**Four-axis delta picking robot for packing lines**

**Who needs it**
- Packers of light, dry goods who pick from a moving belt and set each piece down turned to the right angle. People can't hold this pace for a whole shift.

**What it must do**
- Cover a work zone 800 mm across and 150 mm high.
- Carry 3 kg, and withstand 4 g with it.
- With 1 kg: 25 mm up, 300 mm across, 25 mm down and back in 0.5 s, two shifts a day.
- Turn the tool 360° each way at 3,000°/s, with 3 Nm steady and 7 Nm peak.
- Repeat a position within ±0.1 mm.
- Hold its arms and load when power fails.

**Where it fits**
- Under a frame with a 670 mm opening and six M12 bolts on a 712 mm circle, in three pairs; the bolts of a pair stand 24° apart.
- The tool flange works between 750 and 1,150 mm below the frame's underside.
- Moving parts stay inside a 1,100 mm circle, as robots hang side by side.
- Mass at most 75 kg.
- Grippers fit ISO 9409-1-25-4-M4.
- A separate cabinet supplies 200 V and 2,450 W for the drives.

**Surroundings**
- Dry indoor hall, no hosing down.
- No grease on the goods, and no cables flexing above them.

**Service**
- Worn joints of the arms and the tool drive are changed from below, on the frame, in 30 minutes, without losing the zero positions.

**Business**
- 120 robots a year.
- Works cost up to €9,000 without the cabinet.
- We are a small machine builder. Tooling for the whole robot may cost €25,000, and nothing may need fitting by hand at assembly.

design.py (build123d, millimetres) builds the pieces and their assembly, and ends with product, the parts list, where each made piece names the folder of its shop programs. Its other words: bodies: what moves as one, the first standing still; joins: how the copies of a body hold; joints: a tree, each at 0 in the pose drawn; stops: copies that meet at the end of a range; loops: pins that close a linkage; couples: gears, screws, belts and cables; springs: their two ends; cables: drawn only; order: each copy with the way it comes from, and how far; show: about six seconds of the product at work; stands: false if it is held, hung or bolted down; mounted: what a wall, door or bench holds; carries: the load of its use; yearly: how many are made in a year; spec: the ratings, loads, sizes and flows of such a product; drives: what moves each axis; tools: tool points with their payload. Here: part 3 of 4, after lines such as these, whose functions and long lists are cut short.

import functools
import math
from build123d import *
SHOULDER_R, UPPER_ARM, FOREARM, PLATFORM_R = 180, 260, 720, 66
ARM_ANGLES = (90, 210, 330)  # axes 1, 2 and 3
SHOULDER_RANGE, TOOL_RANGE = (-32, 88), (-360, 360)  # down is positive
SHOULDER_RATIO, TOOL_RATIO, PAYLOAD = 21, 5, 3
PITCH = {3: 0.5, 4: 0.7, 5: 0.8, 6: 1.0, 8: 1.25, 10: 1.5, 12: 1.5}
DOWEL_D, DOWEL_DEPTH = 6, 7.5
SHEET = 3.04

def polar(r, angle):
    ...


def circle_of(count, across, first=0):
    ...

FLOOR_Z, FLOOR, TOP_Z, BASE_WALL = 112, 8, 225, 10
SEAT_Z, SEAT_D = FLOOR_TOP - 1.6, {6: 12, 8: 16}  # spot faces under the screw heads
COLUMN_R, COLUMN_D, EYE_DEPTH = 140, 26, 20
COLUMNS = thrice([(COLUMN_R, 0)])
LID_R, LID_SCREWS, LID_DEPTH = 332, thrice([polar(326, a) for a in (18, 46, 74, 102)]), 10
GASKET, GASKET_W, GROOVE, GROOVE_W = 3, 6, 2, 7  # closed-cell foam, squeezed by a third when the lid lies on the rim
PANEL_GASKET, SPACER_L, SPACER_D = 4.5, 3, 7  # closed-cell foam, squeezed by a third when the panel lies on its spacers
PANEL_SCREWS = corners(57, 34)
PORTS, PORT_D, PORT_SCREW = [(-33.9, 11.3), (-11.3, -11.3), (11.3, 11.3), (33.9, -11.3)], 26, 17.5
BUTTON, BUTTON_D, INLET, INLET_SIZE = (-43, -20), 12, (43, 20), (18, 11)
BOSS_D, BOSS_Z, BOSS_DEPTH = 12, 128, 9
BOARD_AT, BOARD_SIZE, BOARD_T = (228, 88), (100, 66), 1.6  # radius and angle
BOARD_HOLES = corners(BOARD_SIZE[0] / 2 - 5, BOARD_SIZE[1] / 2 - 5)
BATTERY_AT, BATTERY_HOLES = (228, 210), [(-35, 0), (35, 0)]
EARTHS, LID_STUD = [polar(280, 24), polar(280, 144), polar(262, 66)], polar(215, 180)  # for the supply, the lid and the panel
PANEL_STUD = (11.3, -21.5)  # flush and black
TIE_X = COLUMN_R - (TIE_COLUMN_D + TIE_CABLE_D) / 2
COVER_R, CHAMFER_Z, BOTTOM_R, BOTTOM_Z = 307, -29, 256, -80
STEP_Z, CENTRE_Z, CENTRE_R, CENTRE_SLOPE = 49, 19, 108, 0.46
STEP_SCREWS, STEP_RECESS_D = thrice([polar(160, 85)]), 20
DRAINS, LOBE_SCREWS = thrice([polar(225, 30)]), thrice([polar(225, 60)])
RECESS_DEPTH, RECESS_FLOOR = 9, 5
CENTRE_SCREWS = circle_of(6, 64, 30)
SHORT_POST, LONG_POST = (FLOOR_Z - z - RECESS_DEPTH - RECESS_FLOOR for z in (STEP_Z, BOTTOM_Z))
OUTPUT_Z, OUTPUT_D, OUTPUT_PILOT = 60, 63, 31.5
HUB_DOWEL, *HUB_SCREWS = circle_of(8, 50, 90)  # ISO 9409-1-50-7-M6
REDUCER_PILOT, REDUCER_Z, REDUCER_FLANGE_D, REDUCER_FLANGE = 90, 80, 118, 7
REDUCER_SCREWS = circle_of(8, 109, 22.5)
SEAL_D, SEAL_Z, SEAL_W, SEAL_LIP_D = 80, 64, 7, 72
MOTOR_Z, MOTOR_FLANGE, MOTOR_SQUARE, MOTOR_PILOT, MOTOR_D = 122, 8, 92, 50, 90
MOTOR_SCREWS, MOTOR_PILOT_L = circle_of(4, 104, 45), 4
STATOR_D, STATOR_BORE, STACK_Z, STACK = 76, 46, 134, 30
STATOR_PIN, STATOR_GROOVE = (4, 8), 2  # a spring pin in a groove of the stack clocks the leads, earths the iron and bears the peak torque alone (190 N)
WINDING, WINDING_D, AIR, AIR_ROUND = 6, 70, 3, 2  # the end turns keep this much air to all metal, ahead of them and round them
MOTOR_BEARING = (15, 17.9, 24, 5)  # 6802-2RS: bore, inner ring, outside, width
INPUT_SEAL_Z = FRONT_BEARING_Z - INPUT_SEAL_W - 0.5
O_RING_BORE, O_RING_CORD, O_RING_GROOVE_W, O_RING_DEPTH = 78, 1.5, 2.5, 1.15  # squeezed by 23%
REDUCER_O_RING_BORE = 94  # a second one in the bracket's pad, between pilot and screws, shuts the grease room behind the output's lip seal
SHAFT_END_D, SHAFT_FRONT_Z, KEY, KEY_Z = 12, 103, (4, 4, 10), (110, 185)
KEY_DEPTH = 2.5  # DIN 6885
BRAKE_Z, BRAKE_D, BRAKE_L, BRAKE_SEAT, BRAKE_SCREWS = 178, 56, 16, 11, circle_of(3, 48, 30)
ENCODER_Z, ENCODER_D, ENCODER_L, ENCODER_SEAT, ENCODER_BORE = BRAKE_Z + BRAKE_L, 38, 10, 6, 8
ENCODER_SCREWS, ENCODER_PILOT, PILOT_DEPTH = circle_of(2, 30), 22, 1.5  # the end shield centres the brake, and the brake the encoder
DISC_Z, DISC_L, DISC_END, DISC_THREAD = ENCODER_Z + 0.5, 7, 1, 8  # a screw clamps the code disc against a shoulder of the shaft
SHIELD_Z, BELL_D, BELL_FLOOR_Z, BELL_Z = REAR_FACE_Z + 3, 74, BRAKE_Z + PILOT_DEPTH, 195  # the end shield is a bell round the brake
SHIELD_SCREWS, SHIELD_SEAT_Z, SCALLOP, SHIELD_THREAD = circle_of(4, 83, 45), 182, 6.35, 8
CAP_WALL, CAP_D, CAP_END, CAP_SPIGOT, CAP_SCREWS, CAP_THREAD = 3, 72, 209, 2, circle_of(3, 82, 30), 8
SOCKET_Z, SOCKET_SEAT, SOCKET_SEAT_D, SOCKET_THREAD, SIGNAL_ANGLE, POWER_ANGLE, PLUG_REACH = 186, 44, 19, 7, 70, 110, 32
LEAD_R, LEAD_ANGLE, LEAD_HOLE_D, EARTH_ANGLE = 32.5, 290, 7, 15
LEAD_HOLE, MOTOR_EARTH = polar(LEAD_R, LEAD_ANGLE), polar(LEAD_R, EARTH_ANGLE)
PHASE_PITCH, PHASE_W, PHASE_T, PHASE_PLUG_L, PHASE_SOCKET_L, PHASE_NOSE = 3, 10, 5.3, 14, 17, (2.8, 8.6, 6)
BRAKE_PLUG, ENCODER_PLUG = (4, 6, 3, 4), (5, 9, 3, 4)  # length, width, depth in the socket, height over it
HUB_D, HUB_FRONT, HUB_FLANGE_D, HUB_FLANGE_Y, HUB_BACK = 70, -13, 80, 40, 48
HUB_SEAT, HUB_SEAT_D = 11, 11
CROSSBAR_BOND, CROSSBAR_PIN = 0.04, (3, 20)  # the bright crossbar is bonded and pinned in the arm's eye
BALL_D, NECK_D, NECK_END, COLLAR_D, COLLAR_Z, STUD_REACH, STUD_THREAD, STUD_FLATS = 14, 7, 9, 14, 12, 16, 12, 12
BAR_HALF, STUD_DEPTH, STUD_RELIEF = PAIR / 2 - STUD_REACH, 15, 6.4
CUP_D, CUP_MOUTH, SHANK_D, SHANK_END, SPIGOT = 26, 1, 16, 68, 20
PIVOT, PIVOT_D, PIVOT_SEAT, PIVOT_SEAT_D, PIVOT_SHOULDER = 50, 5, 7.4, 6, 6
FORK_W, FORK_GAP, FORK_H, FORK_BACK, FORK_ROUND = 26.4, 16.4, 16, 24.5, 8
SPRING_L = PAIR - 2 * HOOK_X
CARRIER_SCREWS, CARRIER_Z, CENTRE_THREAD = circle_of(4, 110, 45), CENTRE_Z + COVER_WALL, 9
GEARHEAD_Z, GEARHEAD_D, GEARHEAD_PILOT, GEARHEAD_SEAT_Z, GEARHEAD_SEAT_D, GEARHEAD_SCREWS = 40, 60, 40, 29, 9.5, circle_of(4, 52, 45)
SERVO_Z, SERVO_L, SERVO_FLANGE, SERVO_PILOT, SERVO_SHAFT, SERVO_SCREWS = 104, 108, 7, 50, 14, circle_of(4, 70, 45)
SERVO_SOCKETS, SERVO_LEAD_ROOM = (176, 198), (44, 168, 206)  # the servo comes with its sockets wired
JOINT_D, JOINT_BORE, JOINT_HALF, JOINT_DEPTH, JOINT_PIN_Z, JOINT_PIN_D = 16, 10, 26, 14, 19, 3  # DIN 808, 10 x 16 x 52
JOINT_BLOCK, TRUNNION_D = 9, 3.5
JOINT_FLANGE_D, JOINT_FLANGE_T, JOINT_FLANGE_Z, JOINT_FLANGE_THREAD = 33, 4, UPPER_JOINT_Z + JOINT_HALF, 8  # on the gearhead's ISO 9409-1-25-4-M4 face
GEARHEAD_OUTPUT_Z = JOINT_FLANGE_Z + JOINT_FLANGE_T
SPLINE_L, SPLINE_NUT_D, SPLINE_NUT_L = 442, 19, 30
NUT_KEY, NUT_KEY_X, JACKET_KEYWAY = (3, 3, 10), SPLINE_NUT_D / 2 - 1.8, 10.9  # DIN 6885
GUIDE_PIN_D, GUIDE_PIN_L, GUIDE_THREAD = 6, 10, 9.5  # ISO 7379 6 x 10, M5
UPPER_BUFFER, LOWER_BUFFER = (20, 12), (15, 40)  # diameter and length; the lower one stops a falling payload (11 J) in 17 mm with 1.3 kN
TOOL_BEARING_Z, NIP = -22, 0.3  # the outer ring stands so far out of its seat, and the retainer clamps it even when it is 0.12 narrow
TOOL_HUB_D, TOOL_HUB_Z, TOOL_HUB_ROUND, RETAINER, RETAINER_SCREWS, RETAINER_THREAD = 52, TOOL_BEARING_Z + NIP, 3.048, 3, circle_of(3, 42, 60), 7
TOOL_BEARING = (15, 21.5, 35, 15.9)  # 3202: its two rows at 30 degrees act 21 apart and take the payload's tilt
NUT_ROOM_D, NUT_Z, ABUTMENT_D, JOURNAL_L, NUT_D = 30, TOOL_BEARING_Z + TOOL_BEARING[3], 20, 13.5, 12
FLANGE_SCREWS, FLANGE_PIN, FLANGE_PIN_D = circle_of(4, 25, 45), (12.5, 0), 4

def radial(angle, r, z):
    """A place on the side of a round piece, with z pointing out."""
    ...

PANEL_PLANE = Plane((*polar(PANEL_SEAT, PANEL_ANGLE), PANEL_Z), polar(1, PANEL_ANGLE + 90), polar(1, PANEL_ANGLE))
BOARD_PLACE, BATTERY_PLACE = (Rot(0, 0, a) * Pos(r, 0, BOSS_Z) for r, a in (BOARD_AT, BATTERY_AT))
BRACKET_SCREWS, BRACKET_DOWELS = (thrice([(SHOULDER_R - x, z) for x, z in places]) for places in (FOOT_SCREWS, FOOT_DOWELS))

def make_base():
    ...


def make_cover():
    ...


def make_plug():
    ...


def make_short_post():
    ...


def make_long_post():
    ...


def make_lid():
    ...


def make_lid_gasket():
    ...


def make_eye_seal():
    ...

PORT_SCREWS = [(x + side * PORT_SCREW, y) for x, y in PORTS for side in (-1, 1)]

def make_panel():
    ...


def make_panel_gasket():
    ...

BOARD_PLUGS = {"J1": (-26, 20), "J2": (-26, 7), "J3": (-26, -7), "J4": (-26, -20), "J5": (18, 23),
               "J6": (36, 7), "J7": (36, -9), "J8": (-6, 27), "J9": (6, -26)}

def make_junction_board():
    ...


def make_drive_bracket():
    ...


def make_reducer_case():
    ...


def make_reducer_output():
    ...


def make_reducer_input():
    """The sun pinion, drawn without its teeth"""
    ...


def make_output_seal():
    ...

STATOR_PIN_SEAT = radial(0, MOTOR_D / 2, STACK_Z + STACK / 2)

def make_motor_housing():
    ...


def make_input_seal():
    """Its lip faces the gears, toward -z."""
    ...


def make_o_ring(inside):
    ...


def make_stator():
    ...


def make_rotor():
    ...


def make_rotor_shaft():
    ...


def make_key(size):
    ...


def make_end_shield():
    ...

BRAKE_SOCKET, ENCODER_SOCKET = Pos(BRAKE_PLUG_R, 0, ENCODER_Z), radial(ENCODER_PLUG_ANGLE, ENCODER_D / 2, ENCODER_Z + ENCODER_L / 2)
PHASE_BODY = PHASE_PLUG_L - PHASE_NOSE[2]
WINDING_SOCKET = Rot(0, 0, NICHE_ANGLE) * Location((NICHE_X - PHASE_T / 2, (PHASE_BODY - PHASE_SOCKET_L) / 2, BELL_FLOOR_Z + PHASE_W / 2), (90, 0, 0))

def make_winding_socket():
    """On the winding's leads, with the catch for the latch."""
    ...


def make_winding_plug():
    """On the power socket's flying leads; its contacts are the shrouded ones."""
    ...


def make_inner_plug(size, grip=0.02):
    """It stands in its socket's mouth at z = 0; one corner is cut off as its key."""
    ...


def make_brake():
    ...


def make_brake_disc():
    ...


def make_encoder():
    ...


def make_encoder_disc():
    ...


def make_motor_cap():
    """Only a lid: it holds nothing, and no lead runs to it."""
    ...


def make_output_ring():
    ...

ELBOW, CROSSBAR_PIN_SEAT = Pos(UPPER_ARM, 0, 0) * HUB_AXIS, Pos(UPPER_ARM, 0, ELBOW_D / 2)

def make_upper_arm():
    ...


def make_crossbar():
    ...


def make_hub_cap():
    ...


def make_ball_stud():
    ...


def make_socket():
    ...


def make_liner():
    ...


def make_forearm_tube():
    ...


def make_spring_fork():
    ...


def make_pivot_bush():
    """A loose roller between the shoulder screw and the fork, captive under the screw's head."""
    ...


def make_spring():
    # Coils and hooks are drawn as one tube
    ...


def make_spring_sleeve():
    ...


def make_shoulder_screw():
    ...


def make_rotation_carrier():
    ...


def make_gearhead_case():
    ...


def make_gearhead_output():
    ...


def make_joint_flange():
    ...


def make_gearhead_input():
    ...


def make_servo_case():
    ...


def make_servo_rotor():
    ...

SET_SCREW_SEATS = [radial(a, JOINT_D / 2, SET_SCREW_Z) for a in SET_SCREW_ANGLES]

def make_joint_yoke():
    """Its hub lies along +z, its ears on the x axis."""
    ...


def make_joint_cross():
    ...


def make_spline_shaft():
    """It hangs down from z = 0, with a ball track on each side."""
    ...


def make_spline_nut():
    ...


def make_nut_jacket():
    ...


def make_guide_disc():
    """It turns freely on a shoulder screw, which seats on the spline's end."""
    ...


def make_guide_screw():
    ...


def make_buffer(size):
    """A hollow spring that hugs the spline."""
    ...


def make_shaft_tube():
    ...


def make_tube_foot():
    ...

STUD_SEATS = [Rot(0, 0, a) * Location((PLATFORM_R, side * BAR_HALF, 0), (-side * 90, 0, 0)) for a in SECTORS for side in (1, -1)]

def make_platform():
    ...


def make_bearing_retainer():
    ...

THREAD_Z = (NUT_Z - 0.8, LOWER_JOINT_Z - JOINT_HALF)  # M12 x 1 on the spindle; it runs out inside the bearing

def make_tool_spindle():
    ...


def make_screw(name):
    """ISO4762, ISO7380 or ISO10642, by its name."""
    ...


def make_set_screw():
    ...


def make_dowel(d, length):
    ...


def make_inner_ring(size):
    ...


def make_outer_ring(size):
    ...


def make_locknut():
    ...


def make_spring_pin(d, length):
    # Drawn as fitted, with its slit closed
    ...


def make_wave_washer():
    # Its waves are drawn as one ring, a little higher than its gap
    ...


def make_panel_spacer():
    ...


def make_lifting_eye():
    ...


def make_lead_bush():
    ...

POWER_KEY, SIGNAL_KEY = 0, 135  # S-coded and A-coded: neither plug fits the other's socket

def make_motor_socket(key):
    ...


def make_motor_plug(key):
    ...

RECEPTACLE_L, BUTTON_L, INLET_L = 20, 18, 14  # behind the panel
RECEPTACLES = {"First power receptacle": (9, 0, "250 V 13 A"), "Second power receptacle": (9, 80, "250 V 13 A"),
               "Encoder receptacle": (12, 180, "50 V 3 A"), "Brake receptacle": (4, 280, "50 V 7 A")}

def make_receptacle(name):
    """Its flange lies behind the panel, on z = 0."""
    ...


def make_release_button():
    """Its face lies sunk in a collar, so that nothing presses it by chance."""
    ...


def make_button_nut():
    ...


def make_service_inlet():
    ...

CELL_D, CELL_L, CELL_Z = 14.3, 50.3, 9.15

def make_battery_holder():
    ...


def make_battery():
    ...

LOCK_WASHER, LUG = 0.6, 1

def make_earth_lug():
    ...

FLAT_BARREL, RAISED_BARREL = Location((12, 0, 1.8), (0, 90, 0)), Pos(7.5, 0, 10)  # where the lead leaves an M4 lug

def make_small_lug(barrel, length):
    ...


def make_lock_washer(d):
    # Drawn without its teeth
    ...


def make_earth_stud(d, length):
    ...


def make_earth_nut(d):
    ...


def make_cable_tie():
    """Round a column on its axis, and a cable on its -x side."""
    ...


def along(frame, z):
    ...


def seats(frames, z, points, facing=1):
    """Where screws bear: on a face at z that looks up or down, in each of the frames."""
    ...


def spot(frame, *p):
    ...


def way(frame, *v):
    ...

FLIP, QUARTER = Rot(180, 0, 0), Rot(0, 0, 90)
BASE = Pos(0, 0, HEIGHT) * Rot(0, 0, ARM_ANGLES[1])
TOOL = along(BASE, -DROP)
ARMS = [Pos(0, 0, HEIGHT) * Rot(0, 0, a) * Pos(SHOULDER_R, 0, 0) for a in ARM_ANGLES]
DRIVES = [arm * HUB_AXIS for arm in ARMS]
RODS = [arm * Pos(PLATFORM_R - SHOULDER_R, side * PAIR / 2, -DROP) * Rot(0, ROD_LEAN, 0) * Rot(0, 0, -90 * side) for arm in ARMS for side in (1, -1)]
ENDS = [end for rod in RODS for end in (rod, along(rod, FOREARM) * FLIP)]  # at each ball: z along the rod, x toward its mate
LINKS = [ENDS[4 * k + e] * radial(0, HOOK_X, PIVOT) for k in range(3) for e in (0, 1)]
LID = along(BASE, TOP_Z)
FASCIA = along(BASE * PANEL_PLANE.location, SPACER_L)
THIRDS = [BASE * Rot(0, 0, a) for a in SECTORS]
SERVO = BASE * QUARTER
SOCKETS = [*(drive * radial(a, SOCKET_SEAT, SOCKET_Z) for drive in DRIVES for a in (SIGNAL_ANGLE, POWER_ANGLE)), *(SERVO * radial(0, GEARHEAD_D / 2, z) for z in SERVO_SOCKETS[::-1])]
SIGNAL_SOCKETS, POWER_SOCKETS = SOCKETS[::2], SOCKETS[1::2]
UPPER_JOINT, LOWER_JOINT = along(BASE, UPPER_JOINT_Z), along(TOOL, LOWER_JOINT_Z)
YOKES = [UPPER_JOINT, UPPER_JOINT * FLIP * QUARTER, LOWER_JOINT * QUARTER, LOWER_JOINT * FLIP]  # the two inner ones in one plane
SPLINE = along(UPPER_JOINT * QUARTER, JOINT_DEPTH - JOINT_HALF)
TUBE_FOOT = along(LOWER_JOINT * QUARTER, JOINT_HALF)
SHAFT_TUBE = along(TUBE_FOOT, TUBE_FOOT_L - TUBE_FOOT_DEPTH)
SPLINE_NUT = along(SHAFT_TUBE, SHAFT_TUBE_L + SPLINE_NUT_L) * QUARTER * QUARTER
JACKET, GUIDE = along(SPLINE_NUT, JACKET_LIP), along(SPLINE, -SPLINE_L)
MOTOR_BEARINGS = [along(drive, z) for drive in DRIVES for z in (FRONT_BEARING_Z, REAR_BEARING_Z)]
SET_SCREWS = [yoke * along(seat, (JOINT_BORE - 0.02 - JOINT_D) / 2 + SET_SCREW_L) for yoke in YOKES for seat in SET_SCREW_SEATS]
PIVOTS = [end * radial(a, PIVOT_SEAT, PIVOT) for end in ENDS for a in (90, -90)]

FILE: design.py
EARTH_SEATS = [*(BASE * Pos(*p, BOSS_Z) * Rot(0, 0, a) for p, a in zip(EARTHS, (180, 240, -45))), LID * Pos(*LID_STUD) * FLIP * QUARTER]
SMALL_EARTH_SEATS = [*(drive * Pos(*MOTOR_EARTH, BELL_FLOOR_Z) * Rot(0, 0, EARTH_ANGLE + 100) for drive in DRIVES), FASCIA * Pos(*PANEL_STUD) * QUARTER * FLIP]
EARTH_LUGS, (*MOTOR_LUGS, PANEL_LUG) = ([along(seat, LOCK_WASHER) for seat in places] for places in (EARTH_SEATS, SMALL_EARTH_SEATS))
STATOR_PINS = [drive * along(STATOR_PIN_SEAT, (STATOR_D - MOTOR_D) / 2 - STATOR_GROOVE + 0.3) for drive in DRIVES]
INNER_PLUGS = {"Winding plug": [drive * WINDING_SOCKET for drive in DRIVES],
               "Brake plug": [drive * BRAKE_SOCKET for drive in DRIVES], "Encoder plug": [drive * ENCODER_SOCKET for drive in DRIVES]}
TIES = [(0, 200), (120, 212), (240, 186), (120, 186), (120, 198), (120, 172)]  # column's angle, and height

# Each kind of screw: its standard size, and where its heads bear. All but the earth and board screws go in with medium
# threadlocker, and so do the ball studs, set screws and shoulder screws.
SCREWS = {
    "Bracket screw": ("ISO4762 M8x20", seats([BASE], SEAT_Z, BRACKET_SCREWS)),
    "Reducer screw": ("ISO4762 M5x16", seats(DRIVES, REDUCER_Z + REDUCER_FLANGE, REDUCER_SCREWS)),
    "Motor screw": ("ISO4762 M5x16", seats(DRIVES, MOTOR_Z + MOTOR_FLANGE, MOTOR_SCREWS)),
    "Shield screw": ("ISO4762 M3x12", seats(DRIVES, SHIELD_SEAT_Z, SHIELD_SCREWS)),
    "Motor earth screw": ("ISO4762 M4x8", [along(lug, LUG) for lug in MOTOR_LUGS]),
    "Brake screw": ("ISO4762 M3x16", seats(DRIVES, BRAKE_Z + BRAKE_SEAT, BRAKE_SCREWS)),
    "Encoder screw": ("ISO4762 M3x12", seats(DRIVES, ENCODER_Z + ENCODER_SEAT, ENCODER_SCREWS)),
    "Disc screw": ("ISO7380 M3x8", seats(DRIVES, DISC_Z + DISC_L, [(0, 0)])),
    "Cap screw": ("ISO7380 M3x10", seats(DRIVES, BELL_Z + CAP_WALL, CAP_SCREWS)),
    "Hub screw": ("ISO4762 M6x60", seats(DRIVES, HUB_SEAT, HUB_SCREWS, -1)),
    "Carrier screw": ("ISO4762 M6x16", seats([BASE], SEAT_Z, CARRIER_SCREWS)),
    "Gearhead screw": ("ISO4762 M5x20", seats([BASE], GEARHEAD_SEAT_Z, GEARHEAD_SCREWS, -1)),
    "Joint flange screw": ("ISO4762 M4x10", seats([BASE], JOINT_FLANGE_Z, FLANGE_SCREWS, -1)),
    "Servo screw": ("ISO4762 M4x16", seats([BASE], SERVO_Z + SERVO_FLANGE, SERVO_SCREWS)),
    "Post screw": ("ISO4762 M6x16", seats([BASE], SEAT_Z, [*STEP_SCREWS, *LOBE_SCREWS])),
    "Cover screw": ("ISO7380 M6x16", [*seats([BASE], STEP_Z + RECESS_DEPTH, STEP_SCREWS, -1), *seats([BASE], BOTTOM_Z + RECESS_DEPTH, LOBE_SCREWS, -1)]),
    "Centre screw": ("ISO10642 M4x12", seats([BASE], CENTRE_Z, CENTRE_SCREWS, -1)),
    "Lid screw": ("ISO7380 M5x10", seats([LID], SHEET, LID_SCREWS)),
    "Panel screw": ("ISO7380 M4x12", seats([FASCIA], SHEET, PANEL_SCREWS)),
    "Receptacle screw": ("ISO7380 M3x8", seats([FASCIA], SHEET, PORT_SCREWS)),
    "Board screw": ("ISO4762 M3x8", [*seats([BASE * BOARD_PLACE], BOARD_T, BOARD_HOLES), *seats([BASE * BATTERY_PLACE], 2, BATTERY_HOLES)]),
    "Earth screw": ("ISO4762 M5x8", [along(lug, LUG) for lug in EARTH_LUGS[:-1]]),
    "Retainer screw": ("ISO10642 M3x8", seats([TOOL], TOOL_BEARING_Z - RETAINER, RETAINER_SCREWS, -1)),
}


def copies(piece, places):
    return [place * piece for place in places]


def screws(name):
    return copies(make_screw(SCREWS[name][0]), SCREWS[name][1])


if __name__ == "__main__":
    assembly = Compound(children=[
        BASE * make_base(),  # Base-1
        *copies(make_cover(), THIRDS),  # Cover
        *copies(make_plug(), seats([BASE], BOTTOM_Z, [*DRAINS, *LOBE_SCREWS])),  # Plug
        *copies(make_short_post(), seats([BASE], FLOOR_Z - SHORT_POST, STEP_SCREWS)),  # Short post
        *copies(make_long_post(), seats([BASE], FLOOR_Z - LONG_POST, LOBE_SCREWS)),  # Long post
        along(LID, -GROOVE) * make_lid_gasket(),  # Lid gasket-1
        *copies(make_eye_seal(), seats([LID], -GROOVE, COLUMNS)),  # Eye seal
        LID * make_lid(),  # Lid-1
        *copies(make_lifting_eye(), seats([LID], SHEET, COLUMNS)),  # Lifting eye
        along(FASCIA, -SPACER_L) * make_panel_gasket(),  # Panel gasket-1
        *copies(make_panel_spacer(), seats([FASCIA], -SPACER_L, PANEL_SCREWS)),  # Panel spacer
        FASCIA * make_panel(),  # Panel-1
        FASCIA * Pos(*PORTS[0]) * make_receptacle("First power receptacle"),  # First power receptacle-1
        FASCIA * Pos(*PORTS[1]) * make_receptacle("Second power receptacle"),  # Second power receptacle-1
        FASCIA * Pos(*PORTS[2]) * make_receptacle("Encoder receptacle"),  # Encoder receptacle-1
        FASCIA * Pos(*PORTS[3]) * make_receptacle("Brake receptacle"),  # Brake receptacle-1
        FASCIA * Pos(*BUTTON) * make_release_button(),  # Release button-1
        FASCIA * Pos(*BUTTON) * make_button_nut(),  # Button nut-1
        FASCIA * Pos(*INLET) * make_service_inlet(),  # Service inlet-1
        BASE * BOARD_PLACE * make_junction_board(),  # Junction board-1
        BASE * BATTERY_PLACE * make_battery_holder(),  # Battery holder-1
        BASE * BATTERY_PLACE * radial(0, -CELL_L / 2, CELL_Z) * make_battery(),  # Battery-1
        *copies(make_lock_washer(5), EARTH_SEATS),  # Lock washer
        *copies(make_earth_lug(), EARTH_LUGS),  # Earth lug
        along(EARTH_SEATS[-1], -SHEET) * make_earth_stud(5, 12),  # Earth stud-1
        along(EARTH_LUGS[-1], LUG) * make_earth_nut(5),  # Earth nut-1
        *copies(make_lock_washer(4), SMALL_EARTH_SEATS),  # Small lock washer
        *copies(make_small_lug(FLAT_BARREL, 6), MOTOR_LUGS),  # Motor lug
        PANEL_LUG * make_small_lug(RAISED_BARREL, 10),  # Panel lug-1
        along(SMALL_EARTH_SEATS[-1], -SHEET) * make_earth_stud(4, 10),  # Panel stud-1
        along(PANEL_LUG, LUG) * make_earth_nut(4),  # Panel nut-1
        *copies(make_cable_tie(), [BASE * Rot(0, 0, a) * Pos(COLUMN_R, 0, z) for a, z in TIES]),  # Cable tie

        *copies(make_drive_bracket(), DRIVES),  # Drive bracket
        *copies(make_dowel(DOWEL_D, 14), seats([BASE], FLOOR_Z - 7, BRACKET_DOWELS)),  # Bracket dowel
        *copies(make_output_seal(), [along(drive, SEAL_Z) for drive in DRIVES]),  # Output seal
        *copies(make_o_ring(REDUCER_O_RING_BORE), [along(drive, REDUCER_Z - O_RING_DEPTH + O_RING_CORD / 2) for drive in DRIVES]),  # Reducer O-ring
        *copies(make_reducer_case(), DRIVES),  # Reducer case
        *copies(make_reducer_output(), DRIVES),  # Reducer output
        *copies(make_reducer_input(), DRIVES),  # Reducer input
        *copies(make_motor_housing(), DRIVES),  # Motor housing
        *copies(make_input_seal(), [along(drive, INPUT_SEAL_Z) for drive in DRIVES]),  # Input seal
        *copies(make_o_ring(O_RING_BORE), [along(drive, MOTOR_Z + O_RING_DEPTH - O_RING_CORD / 2) for drive in DRIVES]),  # Flange O-ring
        *copies(make_stator(), DRIVES),  # Stator
        *copies(make_spring_pin(*STATOR_PIN), STATOR_PINS),  # Stator pin
        *copies(make_rotor(), DRIVES),  # Rotor
        *copies(make_rotor_shaft(), DRIVES),  # Rotor shaft
        *copies(make_key(KEY), [drive * Pos(SHAFT_END_D / 2 - KEY_DEPTH, 0, z) for drive in DRIVES for z in KEY_Z]),  # Key
        *copies(make_inner_ring(MOTOR_BEARING), MOTOR_BEARINGS),  # Motor bearing inner
        *copies(make_outer_ring(MOTOR_BEARING), MOTOR_BEARINGS),  # Motor bearing outer
        *copies(make_wave_washer(), [along(rear, MOTOR_BEARING[3]) for rear in MOTOR_BEARINGS[1::2]]),  # Wave washer
        *copies(make_end_shield(), DRIVES),  # End shield
        *copies(make_lead_bush(), seats(DRIVES, BELL_FLOOR_Z, [LEAD_HOLE])),  # Lead bush
        *copies(make_brake(), DRIVES),  # Brake
        *copies(make_brake_disc(), DRIVES),  # Brake disc
        *copies(make_encoder(), DRIVES),  # Encoder
        *copies(make_encoder_disc(), DRIVES),  # Encoder disc
        *copies(make_winding_socket(), INNER_PLUGS["Winding plug"]),  # Winding socket
        *copies(make_winding_plug(), INNER_PLUGS["Winding plug"]),  # Winding plug
        *copies(make_inner_plug(BRAKE_PLUG), INNER_PLUGS["Brake plug"]),  # Brake plug
        *copies(make_inner_plug(ENCODER_PLUG), INNER_PLUGS["Encoder plug"]),  # Encoder plug
        *copies(make_motor_cap(), DRIVES),  # Motor cap
        *copies(make_motor_socket(POWER_KEY), POWER_SOCKETS),  # Power socket
        *copies(make_motor_plug(POWER_KEY), POWER_SOCKETS),  # Power plug
        *copies(make_motor_socket(SIGNAL_KEY), SIGNAL_SOCKETS),  # Signal socket
        *copies(make_motor_plug(SIGNAL_KEY), SIGNAL_SOCKETS),  # Signal plug
        *copies(make_output_ring(), DRIVES),  # Output ring
        *copies(make_upper_arm(), ARMS),  # Upper arm
        *copies(make_crossbar(), [arm * ELBOW * QUARTER for arm in ARMS]),  # Crossbar
        *copies(make_spring_pin(*CROSSBAR_PIN), [arm * Pos(UPPER_ARM, 0, -CROSSBAR_PIN[1] / 2) for arm in ARMS]),  # Crossbar pin
        *copies(make_dowel(DOWEL_D, 26), seats(DRIVES, HUB_BACK - 7, [HUB_DOWEL])),  # Hub dowel
        *copies(make_hub_cap(), [along(drive, HUB_FRONT) for drive in DRIVES]),  # Hub cap
        *copies(make_ball_stud(), [end * radial(0, 0, 0) for end in ENDS]),  # Ball stud
        *copies(make_socket(), ENDS),  # Rod socket
        *copies(make_liner(), [end * radial(0, 0, 0) for end in ENDS]),  # Liner
        *copies(make_forearm_tube(), [along(rod, SHANK_END) for rod in RODS]),  # Forearm tube
        *copies(make_spring_fork(), [along(end, PIVOT) for end in ENDS]),  # Spring fork
        *copies(make_pivot_bush(), [along(pivot, FORK_GAP / 2 - PIVOT_SEAT) for pivot in PIVOTS]),  # Pivot bush
        *copies(make_shoulder_screw(), PIVOTS),  # Shoulder screw
        *copies(make_spring(), LINKS),  # Spring
        *copies(make_spring_sleeve(), LINKS),  # Spring sleeve
        BASE * make_rotation_carrier(),  # Rotation carrier-1
        BASE * make_gearhead_case(),  # Gearhead case-1
        BASE * make_gearhead_output(),  # Gearhead output-1
        BASE * make_gearhead_input(),  # Gearhead input-1
        SERVO * make_servo_case(),  # Servo case-1
        SERVO * make_servo_rotor(),  # Servo rotor-1
        BASE * make_joint_flange(),  # Joint flange-1
        BASE * Pos(*FLANGE_PIN, JOINT_FLANGE_Z) * make_dowel(FLANGE_PIN_D, 8),  # Joint flange dowel-1
        *copies(make_joint_yoke(), YOKES),  # Joint yoke
        *copies(make_joint_cross(), [UPPER_JOINT, LOWER_JOINT]),  # Joint cross
        *copies(make_spring_pin(JOINT_PIN_D, JOINT_D), [yoke * radial(0, -JOINT_D / 2, JOINT_PIN_Z) for yoke in YOKES]),  # Joint pin
        *copies(make_set_screw(), SET_SCREWS),  # Set screw
        SPLINE * make_spline_shaft(),  # Spline shaft-1
        along(SPLINE, -JOINT_DEPTH - UPPER_BUFFER[1]) * make_buffer(UPPER_BUFFER),  # Upper buffer-1
        GUIDE * make_buffer(LOWER_BUFFER),  # Lower buffer-1
        SPLINE_NUT * make_spline_nut(),  # Spline nut-1
        SPLINE_NUT * Pos(NUT_KEY_X, 0, -SPLINE_NUT_L / 2) * make_key(NUT_KEY),  # Nut key-1
        JACKET * make_nut_jacket(),  # Nut jacket-1
        GUIDE * make_guide_disc(),  # Guide disc-1
        GUIDE * FLIP * make_guide_screw(),  # Guide screw-1
        SHAFT_TUBE * make_shaft_tube(),  # Shaft tube-1
        TUBE_FOOT * make_tube_foot(),  # Tube foot-1
        TOOL * make_platform(),  # Platform-1
        along(TOOL, TOOL_BEARING_Z) * make_inner_ring(TOOL_BEARING),  # Tool bearing inner-1
        along(TOOL, TOOL_BEARING_Z) * make_outer_ring(TOOL_BEARING),  # Tool bearing outer-1
        along(TOOL, TOOL_BEARING_Z) * make_bearing_retainer(),  # Bearing retainer-1
        TOOL * make_tool_spindle(),  # Tool spindle-1
        along(TOOL, NUT_Z) * make_locknut(),  # Locknut-1
        *screws("Bracket screw"),  # Bracket screw
        *screws("Reducer screw"),  # Reducer screw
        *screws("Motor screw"),  # Motor screw
        *screws("Shield screw"),  # Shield screw
        *screws("Motor earth screw"),  # Motor earth screw
        *screws("Brake screw"),  # Brake screw
        *screws("Encoder screw"),  # Encoder screw
        *screws("Disc screw"),  # Disc screw
        *screws("Cap screw"),  # Cap screw
        *screws("Hub screw"),  # Hub screw
        *screws("Carrier screw"),  # Carrier screw
        *screws("Gearhead screw"),  # Gearhead screw
        *screws("Joint flange screw"),  # Joint flange screw
        *screws("Servo screw"),  # Servo screw
        *screws("Post screw"),  # Post screw
        *screws("Cover screw"),  # Cover screw
        *screws("Centre screw"),  # Centre screw
        *screws("Lid screw"),  # Lid screw
        *screws("Panel screw"),  # Panel screw
        *screws("Receptacle screw"),  # Receptacle screw
        *screws("Board screw"),  # Board screw
        *screws("Earth screw"),  # Earth screw
        *screws("Retainer screw"),  # Retainer screw
    ])


# ================================================================ product
def each(name, count, k=0):
    """The k-th lot of so many copies."""
    return [f"{name}-{k * count + n + 1}" for n in range(count)]


def one(k, *names):
    return [f"{name}-{k + 1}" for name in names]


def screw_lot(name, k=0, lots=1):
    return each(name, len(SCREWS[name][1]) // lots, k)


def thread(d, place, depth, male=False, pitch=None):
    """From a place on a face, so deep into it."""
    return {"male": male, "d": d, "pitch": pitch or PITCH[d], "from": spot(place, 0, 0, 0), "to": spot(place, 0, 0, -depth)}


def threads(d, z, points, depth, facing=1):
    return [thread(d, place, depth) for place in seats([Location()], z, points, facing)]


def made(name, material, finish, **more):
    return {name: {"folder": name.lower().replace(" ", "_"), "material": material, "finish": finish, **more}}


def bought(name, what, material, finish, grams, **more):
    return {name: {"bought": what, "material": material, "finish": finish, "grams": grams, **more}}


CAST, BAR, STRONG_BAR, PLATE_ALLOY = "aluminium A356", "aluminium 6061-T6", "aluminium 7075-T6", "aluminium 5052-H32"
ACETAL, RUBBER, FOAM, STEEL, SPRING_STEEL = "acetal (POM)", "rubber NBR", "foam", "steel", "spring steel"
WHITE, BLACK, BRIGHT, BLACK_PLASTIC = "#dfe0d4 paint", "#262626 anodised", "aluminium", "black plastic"
REDUCER = "planetary reducer set size 90 for building on, two stages, 21:1, 130 Nm, play 1 arcmin at most, output flange in a crossed roller bearing, loose sun pinion, no motor adapter"
MOTOR = "frameless servo motor 76 x 30, 200 V 750 W, 2.4 Nm, 3000 rpm, class F, with a key groove in the stack and PT1000 in the winding"
BRAKE = "spring-applied holding brake 24 V 10 W, 2.5 Nm"
ENCODER = "absolute multi-turn encoder kit 17 bit, 5 V, to 115 C, which also sends its own and the winding's temperature"
GEARHEAD = "planetary gearbox size 60, 5:1, with clamp hub and output flange ISO 9409-1-25-4-M4"
SERVO_MOTOR = "servo motor 200 V 200 W, 0.64 Nm, 3000 rpm, with 24 V brake and absolute encoder"
JOINT = "universal joint DIN 808, 10 x 16 x 52, hubs cross-drilled and tapped"
BALL_SPLINE = "ball spline 10 x 442 with nut 19 x 30, ends machined"
SEALED_BEARING = "deep-groove ball bearing 6802-2RS, 15 x 24 x 5, sealed, with grease for 150 C"
PHASE_CODE = "3 poles at 3 mm pitch, 600 V 8.5 A, for 0.75 mm2"
DOUBLE_ROW = "double-row angular contact ball bearing 3202-2RS, 15 x 35 x 15.9"
POWER_CODE, SIGNAL_CODE = "M12 S-coded, 3 poles and earth, 630 V 12 A", "M12 A-coded, 8 poles, 30 V 2 A"
SOCKET_THREADS = [thread(12, Location(), SOCKET_THREAD, True), thread(12, Pos(0, 0, 13), 8, True, 1)]
PLUG_THREADS = [thread(12, Pos(0, 0, 13), 8, pitch=1)]

pieces = {
    **made("Base", CAST, WHITE), **made("Cover", CAST, WHITE), **made("Plug", ACETAL, "#dfe0d4 plastic"),
    **made("Short post", BAR, BRIGHT), **made("Long post", BAR, BRIGHT),
    **made("Lid", PLATE_ALLOY, "dark grey paint"), **made("Lid gasket", FOAM, "black rubber"), **made("Eye seal", FOAM, "black rubber"),
    **made("Panel", PLATE_ALLOY, BLACK), **made("Panel gasket", FOAM, "black rubber"), **made("Junction board", "FR4", "green plastic"),
    **made("Drive bracket", STRONG_BAR, BRIGHT), **made("Motor housing", BAR, BLACK), **made("Rotor shaft", "steel C45", STEEL),
    **made("End shield", BAR, BRIGHT), **made("Motor cap", BAR, BLACK), **made("Output ring", BAR, BRIGHT),
    **made("Upper arm", STRONG_BAR, "#262626 paint"),
    **made("Crossbar", "stainless steel 303", "stainless steel", threads=[t for s in (1, -1) for t in threads(8, s * BAR_HALF, [(0, 0)], STUD_DEPTH, s)]),
    **made("Hub cap", ACETAL, "#262626 plastic"),
    **made("Ball stud", "stainless steel 420", "stainless steel", threads=[thread(8, Pos(0, 0, STUD_REACH + STUD_THREAD), STUD_THREAD - 2, True)]),
    **made("Rod socket", BAR, BRIGHT), **made("Liner", ACETAL, BLACK_PLASTIC), **made("Spring fork", BAR, BLACK),
    **made("Spring", SPRING_STEEL, "zinc steel"), **made("Joint flange", "stainless steel 303", "stainless steel"),
    **made("Rotation carrier", BAR, BLACK), **made("Nut jacket", STRONG_BAR, BLACK), **made("Guide disc", ACETAL, "white plastic"), **made("Tube foot", STRONG_BAR, BLACK),
    **made("Platform", STRONG_BAR, BLACK, threads=[thread(8, place, STUD_DEPTH) for place in STUD_SEATS]),
    **made("Bearing retainer", BAR, BLACK),
    **made("Tool spindle", "stainless steel 303", "stainless steel", threads=[thread(NUT_D, Pos(0, 0, THREAD_Z[1]), THREAD_Z[1] - THREAD_Z[0], True, 1)]),
    **bought("Reducer case", REDUCER, STEEL, "blackened steel", 1520, threads=threads(5, MOTOR_Z, MOTOR_SCREWS, MOTOR_FLANGE)),
    **bought("Reducer output", REDUCER, STEEL, STEEL, 1120, threads=threads(6, OUTPUT_Z, HUB_SCREWS, 14, -1)),
    **bought("Reducer input", REDUCER, STEEL, STEEL, 65),
    **bought("Output seal", "radial shaft seal 63 x 80 x 7", RUBBER, "black rubber", 25),
    **bought("Input seal", "radial shaft seal 15 x 22 x 5, FKM", "rubber FKM", "black rubber", 2),
    **bought("Stator pin", "spring pin ISO 8752 4 x 8", "spring steel", "blackened steel", 0.5),
    **bought("Crossbar pin", "spring pin ISO 8752 3 x 20", "spring steel", "blackened steel", 0.7),
    **bought("Motor bearing inner", SEALED_BEARING, "bearing steel 100Cr6", STEEL, 3), **bought("Motor bearing outer", SEALED_BEARING, "bearing steel 100Cr6", STEEL, 4),
    **bought("Stator", MOTOR, STEEL, "copper", 780), **bought("Rotor", MOTOR, STEEL, "blackened steel", 240),
    **bought("Brake", BRAKE, STEEL, "zinc steel", 230, threads=threads(3, ENCODER_Z, ENCODER_SCREWS, 8)), **bought("Brake disc", BRAKE, STEEL, STEEL, 35),
    **bought("Encoder", ENCODER, "PBT-GF30", BLACK_PLASTIC, 25), **bought("Encoder disc", ENCODER, STEEL, STEEL, 6),
    **bought("Lead bush", "cable grommet for a 7 mm hole", RUBBER, "black rubber", 0.3),
    **bought("Winding plug", "keyed and latching crimp plug, " + PHASE_CODE, "PA6 V0", BLACK_PLASTIC, 0.8),
    **bought("Winding socket", "keyed in-line crimp socket, " + PHASE_CODE, "PA6 V0", BLACK_PLASTIC, 0.9),
    **bought("Brake plug", "keyed crimp plug, 2 poles, 50 V 2 A", "PA6", "white plastic", 0.2),
    **bought("Encoder plug", "keyed crimp plug, 8 poles, 50 V 1 A", "PA6", "white plastic", 0.4),
    **bought("Key", "parallel key DIN 6885 A 4 x 4 x 10", STEEL, STEEL, 1),
    **bought("Nut key", "parallel key DIN 6885 A 3 x 3 x 10", STEEL, STEEL, 0.7),
    **bought("Wave washer", "wave spring washer 19 x 23.5, 2 high when free, 30 N at 1", "spring steel", "blackened steel", 0.3, flexible=True),
    **bought("Power socket", "panel socket with flying leads " + POWER_CODE, "brass", "nickel", 14, threads=SOCKET_THREADS),
    **bought("Power plug", "cable plug " + POWER_CODE, "PA6", BLACK_PLASTIC, 16, threads=PLUG_THREADS),
    **bought("Signal socket", "panel socket with flying leads " + SIGNAL_CODE, "brass", "nickel", 14, threads=SOCKET_THREADS),
    **bought("Signal plug", "cable plug " + SIGNAL_CODE, "PA6", BLACK_PLASTIC, 16, threads=PLUG_THREADS),
    **bought("Gearhead case", GEARHEAD, STEEL, "blackened steel", 680, threads=[*threads(5, GEARHEAD_Z, GEARHEAD_SCREWS, 11, -1), *threads(4, SERVO_Z, SERVO_SCREWS, 11)]),
    **bought("Gearhead output", GEARHEAD, STEEL, STEEL, 220, threads=threads(4, GEARHEAD_OUTPUT_Z, FLANGE_SCREWS, JOINT_FLANGE_THREAD, -1)),
    **bought("Gearhead input", GEARHEAD, STEEL, STEEL, 80),
    **bought("Servo case", SERVO_MOTOR, BAR, BLACK, 1080, threads=[thread(12, radial(0, GEARHEAD_D / 2, z), 9) for z in SERVO_SOCKETS]),
    **bought("Servo rotor", SERVO_MOTOR, STEEL, STEEL, 240),
    **bought("Joint yoke", JOINT, STEEL, "stainless steel", 18, threads=[thread(4, seat, (JOINT_D - JOINT_BORE) / 2) for seat in SET_SCREW_SEATS]),
    **bought("Joint cross", JOINT, STEEL, "stainless steel", 5),
    **bought("Spline shaft", BALL_SPLINE, STEEL, "chrome", 260, threads=threads(5, -SPLINE_L, [(0, 0)], GUIDE_THREAD + 2, -1)), **bought("Spline nut", BALL_SPLINE, STEEL, STEEL, 34),
    **bought("Forearm tube", "carbon fibre tube 14 x 12, 584 long", "carbon fibre", "#2b2b2b plastic", 37),
    **bought("Shaft tube", "carbon fibre tube 22 x 18, 407 long, with vent hole", "carbon fibre", "#2b2b2b plastic", 79),
    **bought("Spring sleeve", "rubber tube 13.5 x 15, 50 long", "rubber EPDM", "black rubber", 2),
    **bought("Pivot bush", "acetal bush 5 x 7 x 5", ACETAL, BLACK_PLASTIC, 0.15),
    **bought("Joint pin", "spring pin ISO 8752 3 x 16", "spring steel", "stainless steel", 0.6),
    **bought("Upper buffer", "hollow polyurethane rubber spring 10 x 20 x 12, 90 Shore A", "rubber", "black rubber", 3.5),
    **bought("Lower buffer", "hollow polyurethane rubber spring 10 x 15 x 40, 90 Shore A", "rubber", "black rubber", 5),
    **bought("Guide screw", "shoulder screw ISO 7379 6 x 10, M5, class 12.9", STEEL, "blackened steel", 6, threads=[thread(5, Location(), GUIDE_THREAD, True)]),
    **bought("Tool bearing inner", DOUBLE_ROW, "bearing steel 100Cr6", STEEL, 20), **bought("Tool bearing outer", DOUBLE_ROW, "bearing steel 100Cr6", STEEL, 46),
    **bought("Locknut", "self-locking slotted shaft nut GUK M12 x 1", STEEL, "zinc steel", 10, threads=[thread(NUT_D, Pos(0, 0, 7.6), 7.6, pitch=1)]),
    **bought("Shoulder screw", "shoulder screw 5 x 6, M4", "stainless steel 304", "stainless steel", 2.4, threads=[thread(4, Location(), 6, True)]),
    **bought("Lifting eye", "eye bolt DIN 580 M10", STEEL, "zinc steel", 100, threads=[thread(10, Location(), 17, True)]),
    **{name: {"bought": f"circular receptacle, shell 26, {poles} poles, key at {key} degrees, {rating}", "material": BAR, "finish": "black paint", "grams": 30,
              "threads": threads(3, 0, circle_of(2, 2 * PORT_SCREW), 5)} for name, (poles, key, rating) in RECEPTACLES.items()},
    **bought("Panel spacer", "spacer 4.2 x 7 x 3", "brass", "nickel", 0.6),
    **bought("Release button", "guarded push button 12 mm, 28 V DC 5 A, 3 A inductive", "PA6", BLACK_PLASTIC, 7, threads=[thread(12, Pos(0, 0, SHEET), 10, True, 0.75)]),
    **bought("Button nut", "panel nut M12 x 0.75", "brass", "nickel", 1, threads=[thread(12, Location(), 2, pitch=0.75)]),
    **bought("Service inlet", "snap-in inlet, two poles, 24 V 5 A", "PA6", BLACK_PLASTIC, 5),
    **bought("Battery holder", "holder for one AA cell, with lead", "PP", BLACK_PLASTIC, 8),
    **bought("Battery", "lithium primary cell ER14505 3.6 V, size AA", STEEL, "blue plastic", 18),
    **bought("Earth lug", "crimp ring terminal M5", "copper", "tin", 2),
    **bought("Motor lug", "crimp ring terminal M4", "copper", "tin", 1), **bought("Panel lug", "crimp ring terminal M4, angled", "copper", "tin", 1),
    **bought("Lock washer", "serrated washer DIN 6798 A 5.3", "spring steel", "zinc steel", 0.3),
    **bought("Small lock washer", "serrated washer DIN 6798 A 4.3", "spring steel", "zinc steel", 0.2),
    **bought("Cable tie", "cable tie 3.6 x 140", "PA6", BLACK_PLASTIC, 0.5, flexible=True),
    "Earth stud": {"bought": "STUD M5x12"}, "Earth nut": {"bought": "ISO4032 M5"},
    "Panel stud": {"bought": "STUD M4x10", "finish": "blackened steel"}, "Panel nut": {"bought": "ISO4032 M4"}, "Set screw": {"bought": "ISO4026 M4x3"},
    "Flange O-ring": {"bought": "ORING 78x1.5", "material": "rubber FKM"}, "Joint flange dowel": {"bought": "ISO2338 4x8"},
    "Reducer O-ring": {"bought": "ORING 94x1.5", "material": "rubber FKM"}, "Bracket dowel": {"bought": "ISO2338 6x14"}, "Hub dowel": {"bought": "ISO2338 6x26"},
    **{name: {"bought": size, "finish": "blackened steel"} for name, (size, _) in SCREWS.items()},
}

# ---------------------------------------------------------------- what moves, and what holds
Z, BALL_SWING = (0, 0, 1), {"tilt": [-40, 40], "lean": [-40, 40], "turn": [-75, 75]}
RETRACT = UPPER_JOINT.position.Z - JOINT_HALF - UPPER_BUFFER[1] - JACKET.position.Z
EXTEND = SPLINE_NUT.position.Z - SPLINE_NUT_L - LOWER_BUFFER[1] - GUIDE.position.Z


def hinge(name, fixed, moves, frame, axis=Z, **more):
    return {"name": name, "type": "hinge", "on": fixed, "moves": moves, "at": spot(frame, 0, 0, 0), "axis": way(frame, *axis), **more}


def pin(first, second, frame, axis, **more):
    return {"between": [first, second], "at": spot(frame, 0, 0, 0), "axis": way(frame, *axis), **more}


bodies = {
    "frame": ["Base-1"],
    "platform": ["Platform-1", "Bearing retainer-1", *screw_lot("Retainer screw"), "Tool bearing outer-1", *each("Ball stud", 12)[::2]],
    "servo rotor": ["Servo rotor-1", "Gearhead input-1"],
    "drive yoke": ["Gearhead output-1", "Joint flange-1", "Joint flange dowel-1", *screw_lot("Joint flange screw"), "Joint yoke-1", "Joint pin-1", *each("Set screw", 2, 0)],
    "upper cross": ["Joint cross-1"],
    "spline": ["Joint yoke-2", "Joint pin-2", *each("Set screw", 2, 1), "Spline shaft-1", "Upper buffer-1", "Lower buffer-1", "Guide disc-1", "Guide screw-1"],
    "tube": ["Spline nut-1", "Nut key-1", "Nut jacket-1", "Shaft tube-1", "Tube foot-1", "Joint yoke-3", "Joint pin-3", *each("Set screw", 2, 2)],
    "lower cross": ["Joint cross-2"],
    "spindle": ["Tool spindle-1", "Locknut-1", "Tool bearing inner-1", "Joint yoke-4", "Joint pin-4", *each("Set screw", 2, 3)],
}
joints, loops, couples, drives, springs = [], [], [], [], []
joins = [
    *([plug, f"Cover-{k % 3 + 1}", "snap"] for k, plug in enumerate(each("Plug", 6))), *([dowel, "Base-1", "press"] for dowel in each("Bracket dowel", 6)),
    ["Earth stud-1", "Lid-1", "press"], ["Panel stud-1", "Panel-1", "press"],  # clinched
    *([tie, "Base-1", "tie"] for tie in each("Cable tie", len(TIES))),
    ["Service inlet-1", "Panel-1", "snap"], ["Battery-1", "Battery holder-1", "snap"], ["Servo rotor-1", "Gearhead input-1", "clamp"],
    *([*one(k, "Joint pin", "Joint yoke"), "press"] for k in range(4)), ["Joint flange dowel-1", "Joint flange-1", "press"],
    ["Shaft tube-1", "Nut jacket-1", "glue"], ["Shaft tube-1", "Tube foot-1", "glue"],
    ["Spline nut-1", "Nut jacket-1", "glue"], ["Tube foot-1", "Joint yoke-3", "glue"],  # retaining compound spreads the reversing torque over the two seats in aluminium
    ["Upper buffer-1", "Spline shaft-1", "press"], ["Lower buffer-1", "Spline shaft-1", "press"], ["Tool bearing inner-1", "Tool spindle-1", "press"],
]
for k, drive in enumerate(DRIVES):
    n = k + 1
    arm, rotor, axis = f"arm {n}", f"rotor {n}", f"axis {n}"
    bodies[arm] = [*one(k, "Upper arm", "Crossbar", "Crossbar pin", "Reducer output", "Output ring", "Hub dowel", "Hub cap"), *screw_lot("Hub screw", k, 3), *each("Ball stud", 4, k)[1::2]]
    bodies[rotor] = [*one(k, "Rotor shaft", "Rotor", "Reducer input", "Brake disc", "Encoder disc", "Disc screw"), *each("Key", 2, k), *each("Motor bearing inner", 2, k)]
    # A shoulder has its whole range only with the other two lowered; the controller limits the three together
    others = {f"axis {m}": 15 for m in (1, 2, 3) if m != n}
    joints += [hinge(axis, "frame", arm, along(drive, REDUCER_Z), range=SHOULDER_RANGE, after=others), hinge(rotor, "frame", rotor, along(drive, STACK_Z))]
    couples.append({"follows": rotor, "drive": axis, "ratio": SHOULDER_RATIO, "between": one(k, "Reducer input", "Reducer output"), "unit": True})
    drives.append({"joint": axis, "by": one(k, "Stator", "Rotor"), "rated": 40, "peak": 120, "speed": 850, "brake": True})
    joins += [[*one(k, a, b), how] for a, b, how in (
        ("Stator", "Motor housing", "glue"), ("Stator pin", "Motor housing", "press"), ("Input seal", "Motor housing", "press"),
        ("Rotor", "Rotor shaft", "glue"), ("Reducer input", "Rotor shaft", "press"), ("Crossbar", "Upper arm", "glue"), ("Crossbar pin", "Upper arm", "press"),
        ("Winding socket", "End shield", "glue"),  # bedded in silicone against vibration
        ("Winding plug", "Winding socket", "snap"), ("Brake plug", "Brake", "press"), ("Encoder plug", "Encoder", "press"),
        ("Output seal", "Drive bracket", "press"), ("Hub cap", "Upper arm", "snap"), ("Hub dowel", "Output ring", "press"), ("Lead bush", "End shield", "press"))]
    joins += [[ring, f"Rotor shaft-{n}", "press"] for ring in each("Motor bearing inner", 2, k)]
    for i, side in ((2 * k, "a"), (2 * k + 1, "b")):
        rod, low, high = f"rod {n}{side}", ENDS[2 * i], ENDS[2 * i + 1]
        bodies[rod] = [f"Forearm tube-{i + 1}", *each("Rod socket", 2, i), *each("Liner", 2, i), *each("Shoulder screw", 4, i), *each("Pivot bush", 4, i)]
        joints.append(hinge(f"elbow {n}{side}", arm, rod, high, (1, 0, 0), type="ball", range=BALL_SWING))
        if i == 0:
            joints.append(hinge("wrist", rod, "platform", low, (1, 0, 0), type="ball", range=BALL_SWING))
        else:
            loops.append(pin(rod, "platform", low, (1, 0, 0), type="ball"))
        for j in (2 * i, 2 * i + 1):
            joins += [[*one(j, "Liner", "Rod socket"), "press"], [f"Rod socket-{j + 1}", f"Forearm tube-{i + 1}", "glue"]]
    for e, where in enumerate(("lower", "upper")):
        link, a, b, m = f"{where} link {n}", 4 * k + e, 4 * k + 2 + e, 2 * k + e
        bodies[link] = [f"Spring fork-{a + 1}", f"Spring fork-{b + 1}", *one(m, "Spring", "Spring sleeve")]
        joints.append(hinge(link, f"rod {n}a", link, along(ENDS[a], PIVOT), (0, 1, 0), range=[-40, 40]))
        loops += [pin(link, f"rod {n}b", ENDS[b] * Pos(0, s * (FORK_W + FORK_GAP) / 4, PIVOT), (0, 1, 0)) for s in (-1, 1)]
        springs.append({"copy": f"Spring-{m + 1}", "from": [link, spot(LINKS[m], 0, 0, 0)], "to": [link, spot(LINKS[m], 0, 0, SPRING_L)]})
joints += [
    hinge("axis 4", "frame", "drive yoke", along(BASE, GEARHEAD_Z), range=TOOL_RANGE),
    hinge("servo rotor", "frame", "servo rotor", along(BASE, SERVO_Z)),
    hinge("upper cross", "drive yoke", "upper cross", UPPER_JOINT, (1, 0, 0), range=[-45, 45]),
    hinge("upper yoke", "upper cross", "spline", UPPER_JOINT, (0, 1, 0), range=[-45, 45]),
    hinge("telescope", "spline", "tube", SPLINE_NUT, (0, 0, -1), type="slide", range=[-RETRACT, EXTEND]),
    hinge("lower cross", "tube", "lower cross", LOWER_JOINT, (0, 1, 0), range=[-45, 45]),
    hinge("spindle", "platform", "spindle", along(TOOL, TOOL_BEARING_Z)),
]
loops += [pin("lower cross", "spindle", LOWER_JOINT * Pos(s * (JOINT_D + JOINT_BLOCK) / 4, 0, 0), (1, 0, 0)) for s in (-1, 1)]
couples.append({"follows": "servo rotor", "drive": "axis 4", "ratio": TOOL_RATIO, "between": ["Gearhead input-1", "Gearhead output-1"], "unit": True})
drives.append({"joint": "axis 4", "by": ["Servo case-1", "Servo rotor-1"], "rated": 3, "peak": 7, "speed": 3000, "brake": True})


# ---------------------------------------------------------------- cables
# Rails, all from the cabinet, which fuses them, and whose two-channel stop circuit takes off the torque and opens the brake line:
#   motor power, 200 V three-phase: the first power receptacle to axes 1 and 2 (4 A, 12 A peak each), the second to axis 3
#     and to axis 4 (1.5 A, 4.5 A peak), in screened 4 x 0.75 mm2 cables; inside a shoulder motor the phases pass a latching plug (8.5 A lasting);
#   encoders, 5 V 0.6 A and four serial pairs: their receptacle to J5, and from J1, J2, J3 and J4 to axes 1, 2, 3 and 4 through each
#     motor's signal cable; the screens pass through the board to the base. Each shoulder's encoder also reads the sensor in
#     its winding, and the drive derates at 120 C there or 100 C in the encoder;
#   brakes, 24 V 1.7 A, with a return of their own: their receptacle to J6, diode and 2.5 A fuse, and from J1 to J4 through the
#     signal cables, each with a suppressor so that it closes fast. A fourth core takes their voltage back to the cabinet, which
#     won't start if it stands while the brake line is open;
#   brake release: the button (J7), pressed with a hand under the platform, feeds the brakes from a 24 V line that is live only with
#     the cabinet's key at service, or from the service inlet (J9) when no cabinet is connected;
#   encoder backup, 3.6 V 0.1 mA: the lithium cell to J8, behind a resistor and a diode that keep it from being charged.
# Earth: each shoulder motor's fourth core is screwed to its bare end shield, which lies on the bare end of the housing that the stator
#   is pinned in. Base, lid and panel have leads of their own, on a screw in the base and studs in the other two, and each cover has its two bare posts.
# The plugs on the board, and the single cores of each sheathed cable, are left out
def cable(d, finish, frame, points, bend=4):
    """Straight runs between the points, and a bend of so many diameters at each."""
    points = [Vector(spot(frame, *p)) for p in points]
    ways = [(b - a).normalized() for a, b in zip(points, points[1:])]
    through = [(points[0], ways[0])]
    for corner, before, after in zip(points[1:], ways, ways[1:]):
        back = bend * d * math.tan(math.radians(before.get_angle(after)) / 2)
        through += [(corner - before * back, before), (corner + after * back, after)]
    through.append((points[-1], ways[-1]))
    return {"d": d, "finish": finish, "through": [["frame", tuple(p), tuple(w)] for p, w in through]}


def behind(port, depth, aside=0):
    """So far behind a place on the panel."""
    return spot(PANEL_PLANE.location, port[0] + aside, port[1], SPACER_L - depth)


def tied(k, sense):
    """Through a cable tie, anticlockwise (1) or clockwise (-1) round the servo."""
    angle, z = TIES[k]
    return [spot(Rot(0, 0, angle), TIE_X, sense * y, z) for y in (-22, 22)]


def from_lug(k, lead):
    return [spot(BASE.inverse() * EARTH_LUGS[k], 17 + run, 0, 2.5) for run in (0, lead)]


def from_plug(k, lead):
    """Out of a motor's plug, in the base's frame."""
    return [spot(BASE.inverse() * SOCKETS[k], 0, 0, PLUG_REACH + run) for run in (0, lead)]


def in_sector(k, *p):
    return spot(Rot(0, 0, ARM_ANGLES[k] - ARM_ANGLES[1]), *p)


def onto_board(plug, height):
    return [spot(BOARD_PLACE, *BOARD_PLUGS[plug], z) for z in (height - BOSS_Z, BOARD_T)]


def into_port(k, aside, lead):
    return [behind(PORTS[k], RECEPTACLE_L + run, aside) for run in (lead, 0)]


def power_riser(k):
    return [*from_plug(2 * k + 1, 20), in_sector(k, 172, 132, 140)]


def signal_riser(k, top):
    return [*from_plug(2 * k, 10), in_sector(k, 145, 145, top)]


POWER, SIGNAL, LEAD, EARTH = (7, "orange rubber", BASE), (6, "green rubber", BASE), (3, "black rubber", BASE), (3, "yellow rubber", BASE)

cables = [
    cable(*POWER, [*power_riser(0), *tied(0, 1), *into_port(0, 4.5, 120)]),
    cable(*POWER, [*power_riser(1), (125, 130, 130), (120, 25, 180), *into_port(0, -4.5, 30)]),
    cable(*POWER, [*power_riser(2), in_sector(2, 150, 75, 212), *tied(1, -1), (40, 110, 212), *into_port(1, 4.5, 85)]),
    cable(*POWER, [*from_plug(7, 32), *into_port(1, -4.5, 100)]),
    cable(*SIGNAL, [*signal_riser(0, 186), *tied(2, -1), *tied(3, -1), *onto_board("J1", 186)]),
    cable(*SIGNAL, [*signal_riser(1, 212), *onto_board("J2", 212)]),
    cable(*SIGNAL, [*signal_riser(2, 198), *tied(4, -1), (-5, 140, 198), *onto_board("J3", 198)]),
    cable(*SIGNAL, [*from_plug(6, 60), *onto_board("J4", 190)]),
    cable(*SIGNAL, [*into_port(2, 0, 32)[::-1], (60, 235, 212), *onto_board("J5", 212)]),
    cable(4, "black rubber", BASE, [*into_port(3, 0, 18)[::-1], (75, 240, 178), *onto_board("J6", 178)]),
    cable(*LEAD, [behind(BUTTON, BUTTON_L), behind(BUTTON, 30), (160, 190, 140), (85, 245, 170), *onto_board("J7", 170)]),
    cable(*LEAD, [behind(INLET, INLET_L), behind(INLET, 34), *onto_board("J9", 170)]),
    cable(*LEAD, [spot(BATTERY_PLACE, -CELL_L / 2 - 3, 0, CELL_Z), spot(BATTERY_PLACE, -55, 0, CELL_Z), (-130, -50, 172), *tied(5, -1), *onto_board("J8", 172)]),
    cable(*EARTH, [*from_lug(0, 13), behind(PORTS[0], 48, -10), behind(PORTS[0], RECEPTACLE_L, -10)]),
    cable(*EARTH, [*from_lug(1, 25), (-275, 40, 145), (-255, -45, 180), (-190, -85, 205), *from_lug(3, 25)[::-1]]),  # slack to lift the lid and undo its nut
    cable(*EARTH, [*from_lug(2, 22), *(spot(BASE.inverse() * PANEL_LUG * RAISED_BARREL, 0, 0, run) for run in (50, 0))]),
]


def at(r, angle, z):
    return (*polar(r, angle), z)


def into_plug(name, size, side, x, lead):
    """Into the side of a plug in the first motor, in the drive's frame."""
    return [spot(DRIVES[0].inverse() * INNER_PLUGS[name][0], x, side * (size[1] / 2 + run), size[3] - 2) for run in (lead, 0)]


def from_pole(k, z, lead):
    """Out of the back of the winding's plug or socket, in the drive's frame."""
    return [spot(WINDING_SOCKET, 0, k * PHASE_PITCH, z + math.copysign(run, z)) for run in (0, lead)]


def up_the_bush(out, aside, top):
    return [spot(Rot(0, 0, LEAD_ANGLE), LEAD_R + out, aside, z) for z in (COIL_Z, top)]


def from_power_socket(aside, up):
    return [spot(Rot(0, 0, POWER_ANGLE), r, aside, SOCKET_Z + up) for r in (BELL_R, 31)]


# Inside each motor, every lead is laid round the brake with slack, and plugged in while the bell is open. The crimped leads pass their holes bare, and are
# then pushed into their housings. The power socket's phases meet the winding's in the niche, and its earth lead goes straight to the lug; the signal
# socket's flying leads go into brake and encoder, and the winding's sensor into the encoder's plug.
COIL_Z, BELL_R, OVER_Z = STACK_Z + STACK + WINDING, SOCKET_SEAT - SOCKET_THREAD, ENCODER_Z + 5
MOTOR_LEADS = [
    *((1.8, "orange rubber", [*up_the_bush(*place, 188.5 + 2.2 * k), at(33.5, 262, 188.5 + 2.2 * k), at(33, 232, 185.5 + 2.8 * k), *from_pole(k, -PHASE_SOCKET_L, 3)[::-1]])
      for k, place in ((-1, (0, -1.4)), (0, (1.1, 0.2)), (1, (-1.1, 0.2)))),
    *((1.8, "orange rubber", [*from_power_socket(1.5, 2.2 * k), at(33, 142, 185.3 + 2.6 * k), *from_pole(k, PHASE_BODY, 3)[::-1]]) for k in (-1, 0, 1)),
    (1.8, "yellow rubber", [*from_power_socket(-2, -2.5), at(33, 80, 181.5), at(33, 58, 181.5), *(spot(DRIVES[0].inverse() * MOTOR_LUGS[0] * FLAT_BARREL, 0, 0, run) for run in (3, 0))]),
    (2, "black rubber", [at(BELL_R, SIGNAL_ANGLE - 3, SOCKET_Z), at(30.5, SIGNAL_ANGLE - 4, SOCKET_Z), at(30.5, 60, OVER_Z), *into_plug("Brake plug", BRAKE_PLUG, 1, 0, 7)]),
    (2, "green rubber", [at(BELL_R, SIGNAL_ANGLE + 3, SOCKET_Z), at(30.5, SIGNAL_ANGLE + 4, SOCKET_Z), at(30.5, 80, OVER_Z), *into_plug("Encoder plug", ENCODER_PLUG, -1, 0, 6)]),
    (1, "white rubber", [*up_the_bush(-0.5, 1.7, OVER_Z), at(25, 245, OVER_Z), at(25, 205, OVER_Z), *into_plug("Encoder plug", ENCODER_PLUG, 1, 0, 10)]),
]
cables += [cable(d, finish, drive, points, 3) for drive in DRIVES for d, finish, points in MOTOR_LEADS]


# ---------------------------------------------------------------- order of assembly
def put(names, frame=BASE, side=Z, travel=60, **more):
    return {"put": [names] if isinstance(names, str) else names, "from": way(frame, *side), "travel": travel, **more}


def slip(names, frame, *moves):
    return {"put": names, "path": [way(frame, *move) for move in moves]}


def group(name, first, *steps):
    return {"group": name, "steps": [{"put": first}, *steps]}


def sockets(k, what="socket", travel=20):
    return [put(one(k, f"{kind} {what}"), places[k], travel=travel) for kind, places in (("Signal", SIGNAL_SOCKETS), ("Power", POWER_SOCKETS))]


def plug_in(k, name):
    return slip(one(k, name), INNER_PLUGS[name][k], (0, 0, 12))


def fasten(k, travel):
    """A yoke's pin, then its two set screws."""
    return [put(one(k, "Joint pin"), YOKES[k], X, travel), *(put(one(j, "Set screw"), SET_SCREWS[j], travel=10) for j in (2 * k, 2 * k + 1))]


BACK, X = (0, 0, -1), (1, 0, 0)
order = [{"put": ["Base-1"]}, put(each("Bracket dowel", 6), side=BACK, travel=20)]
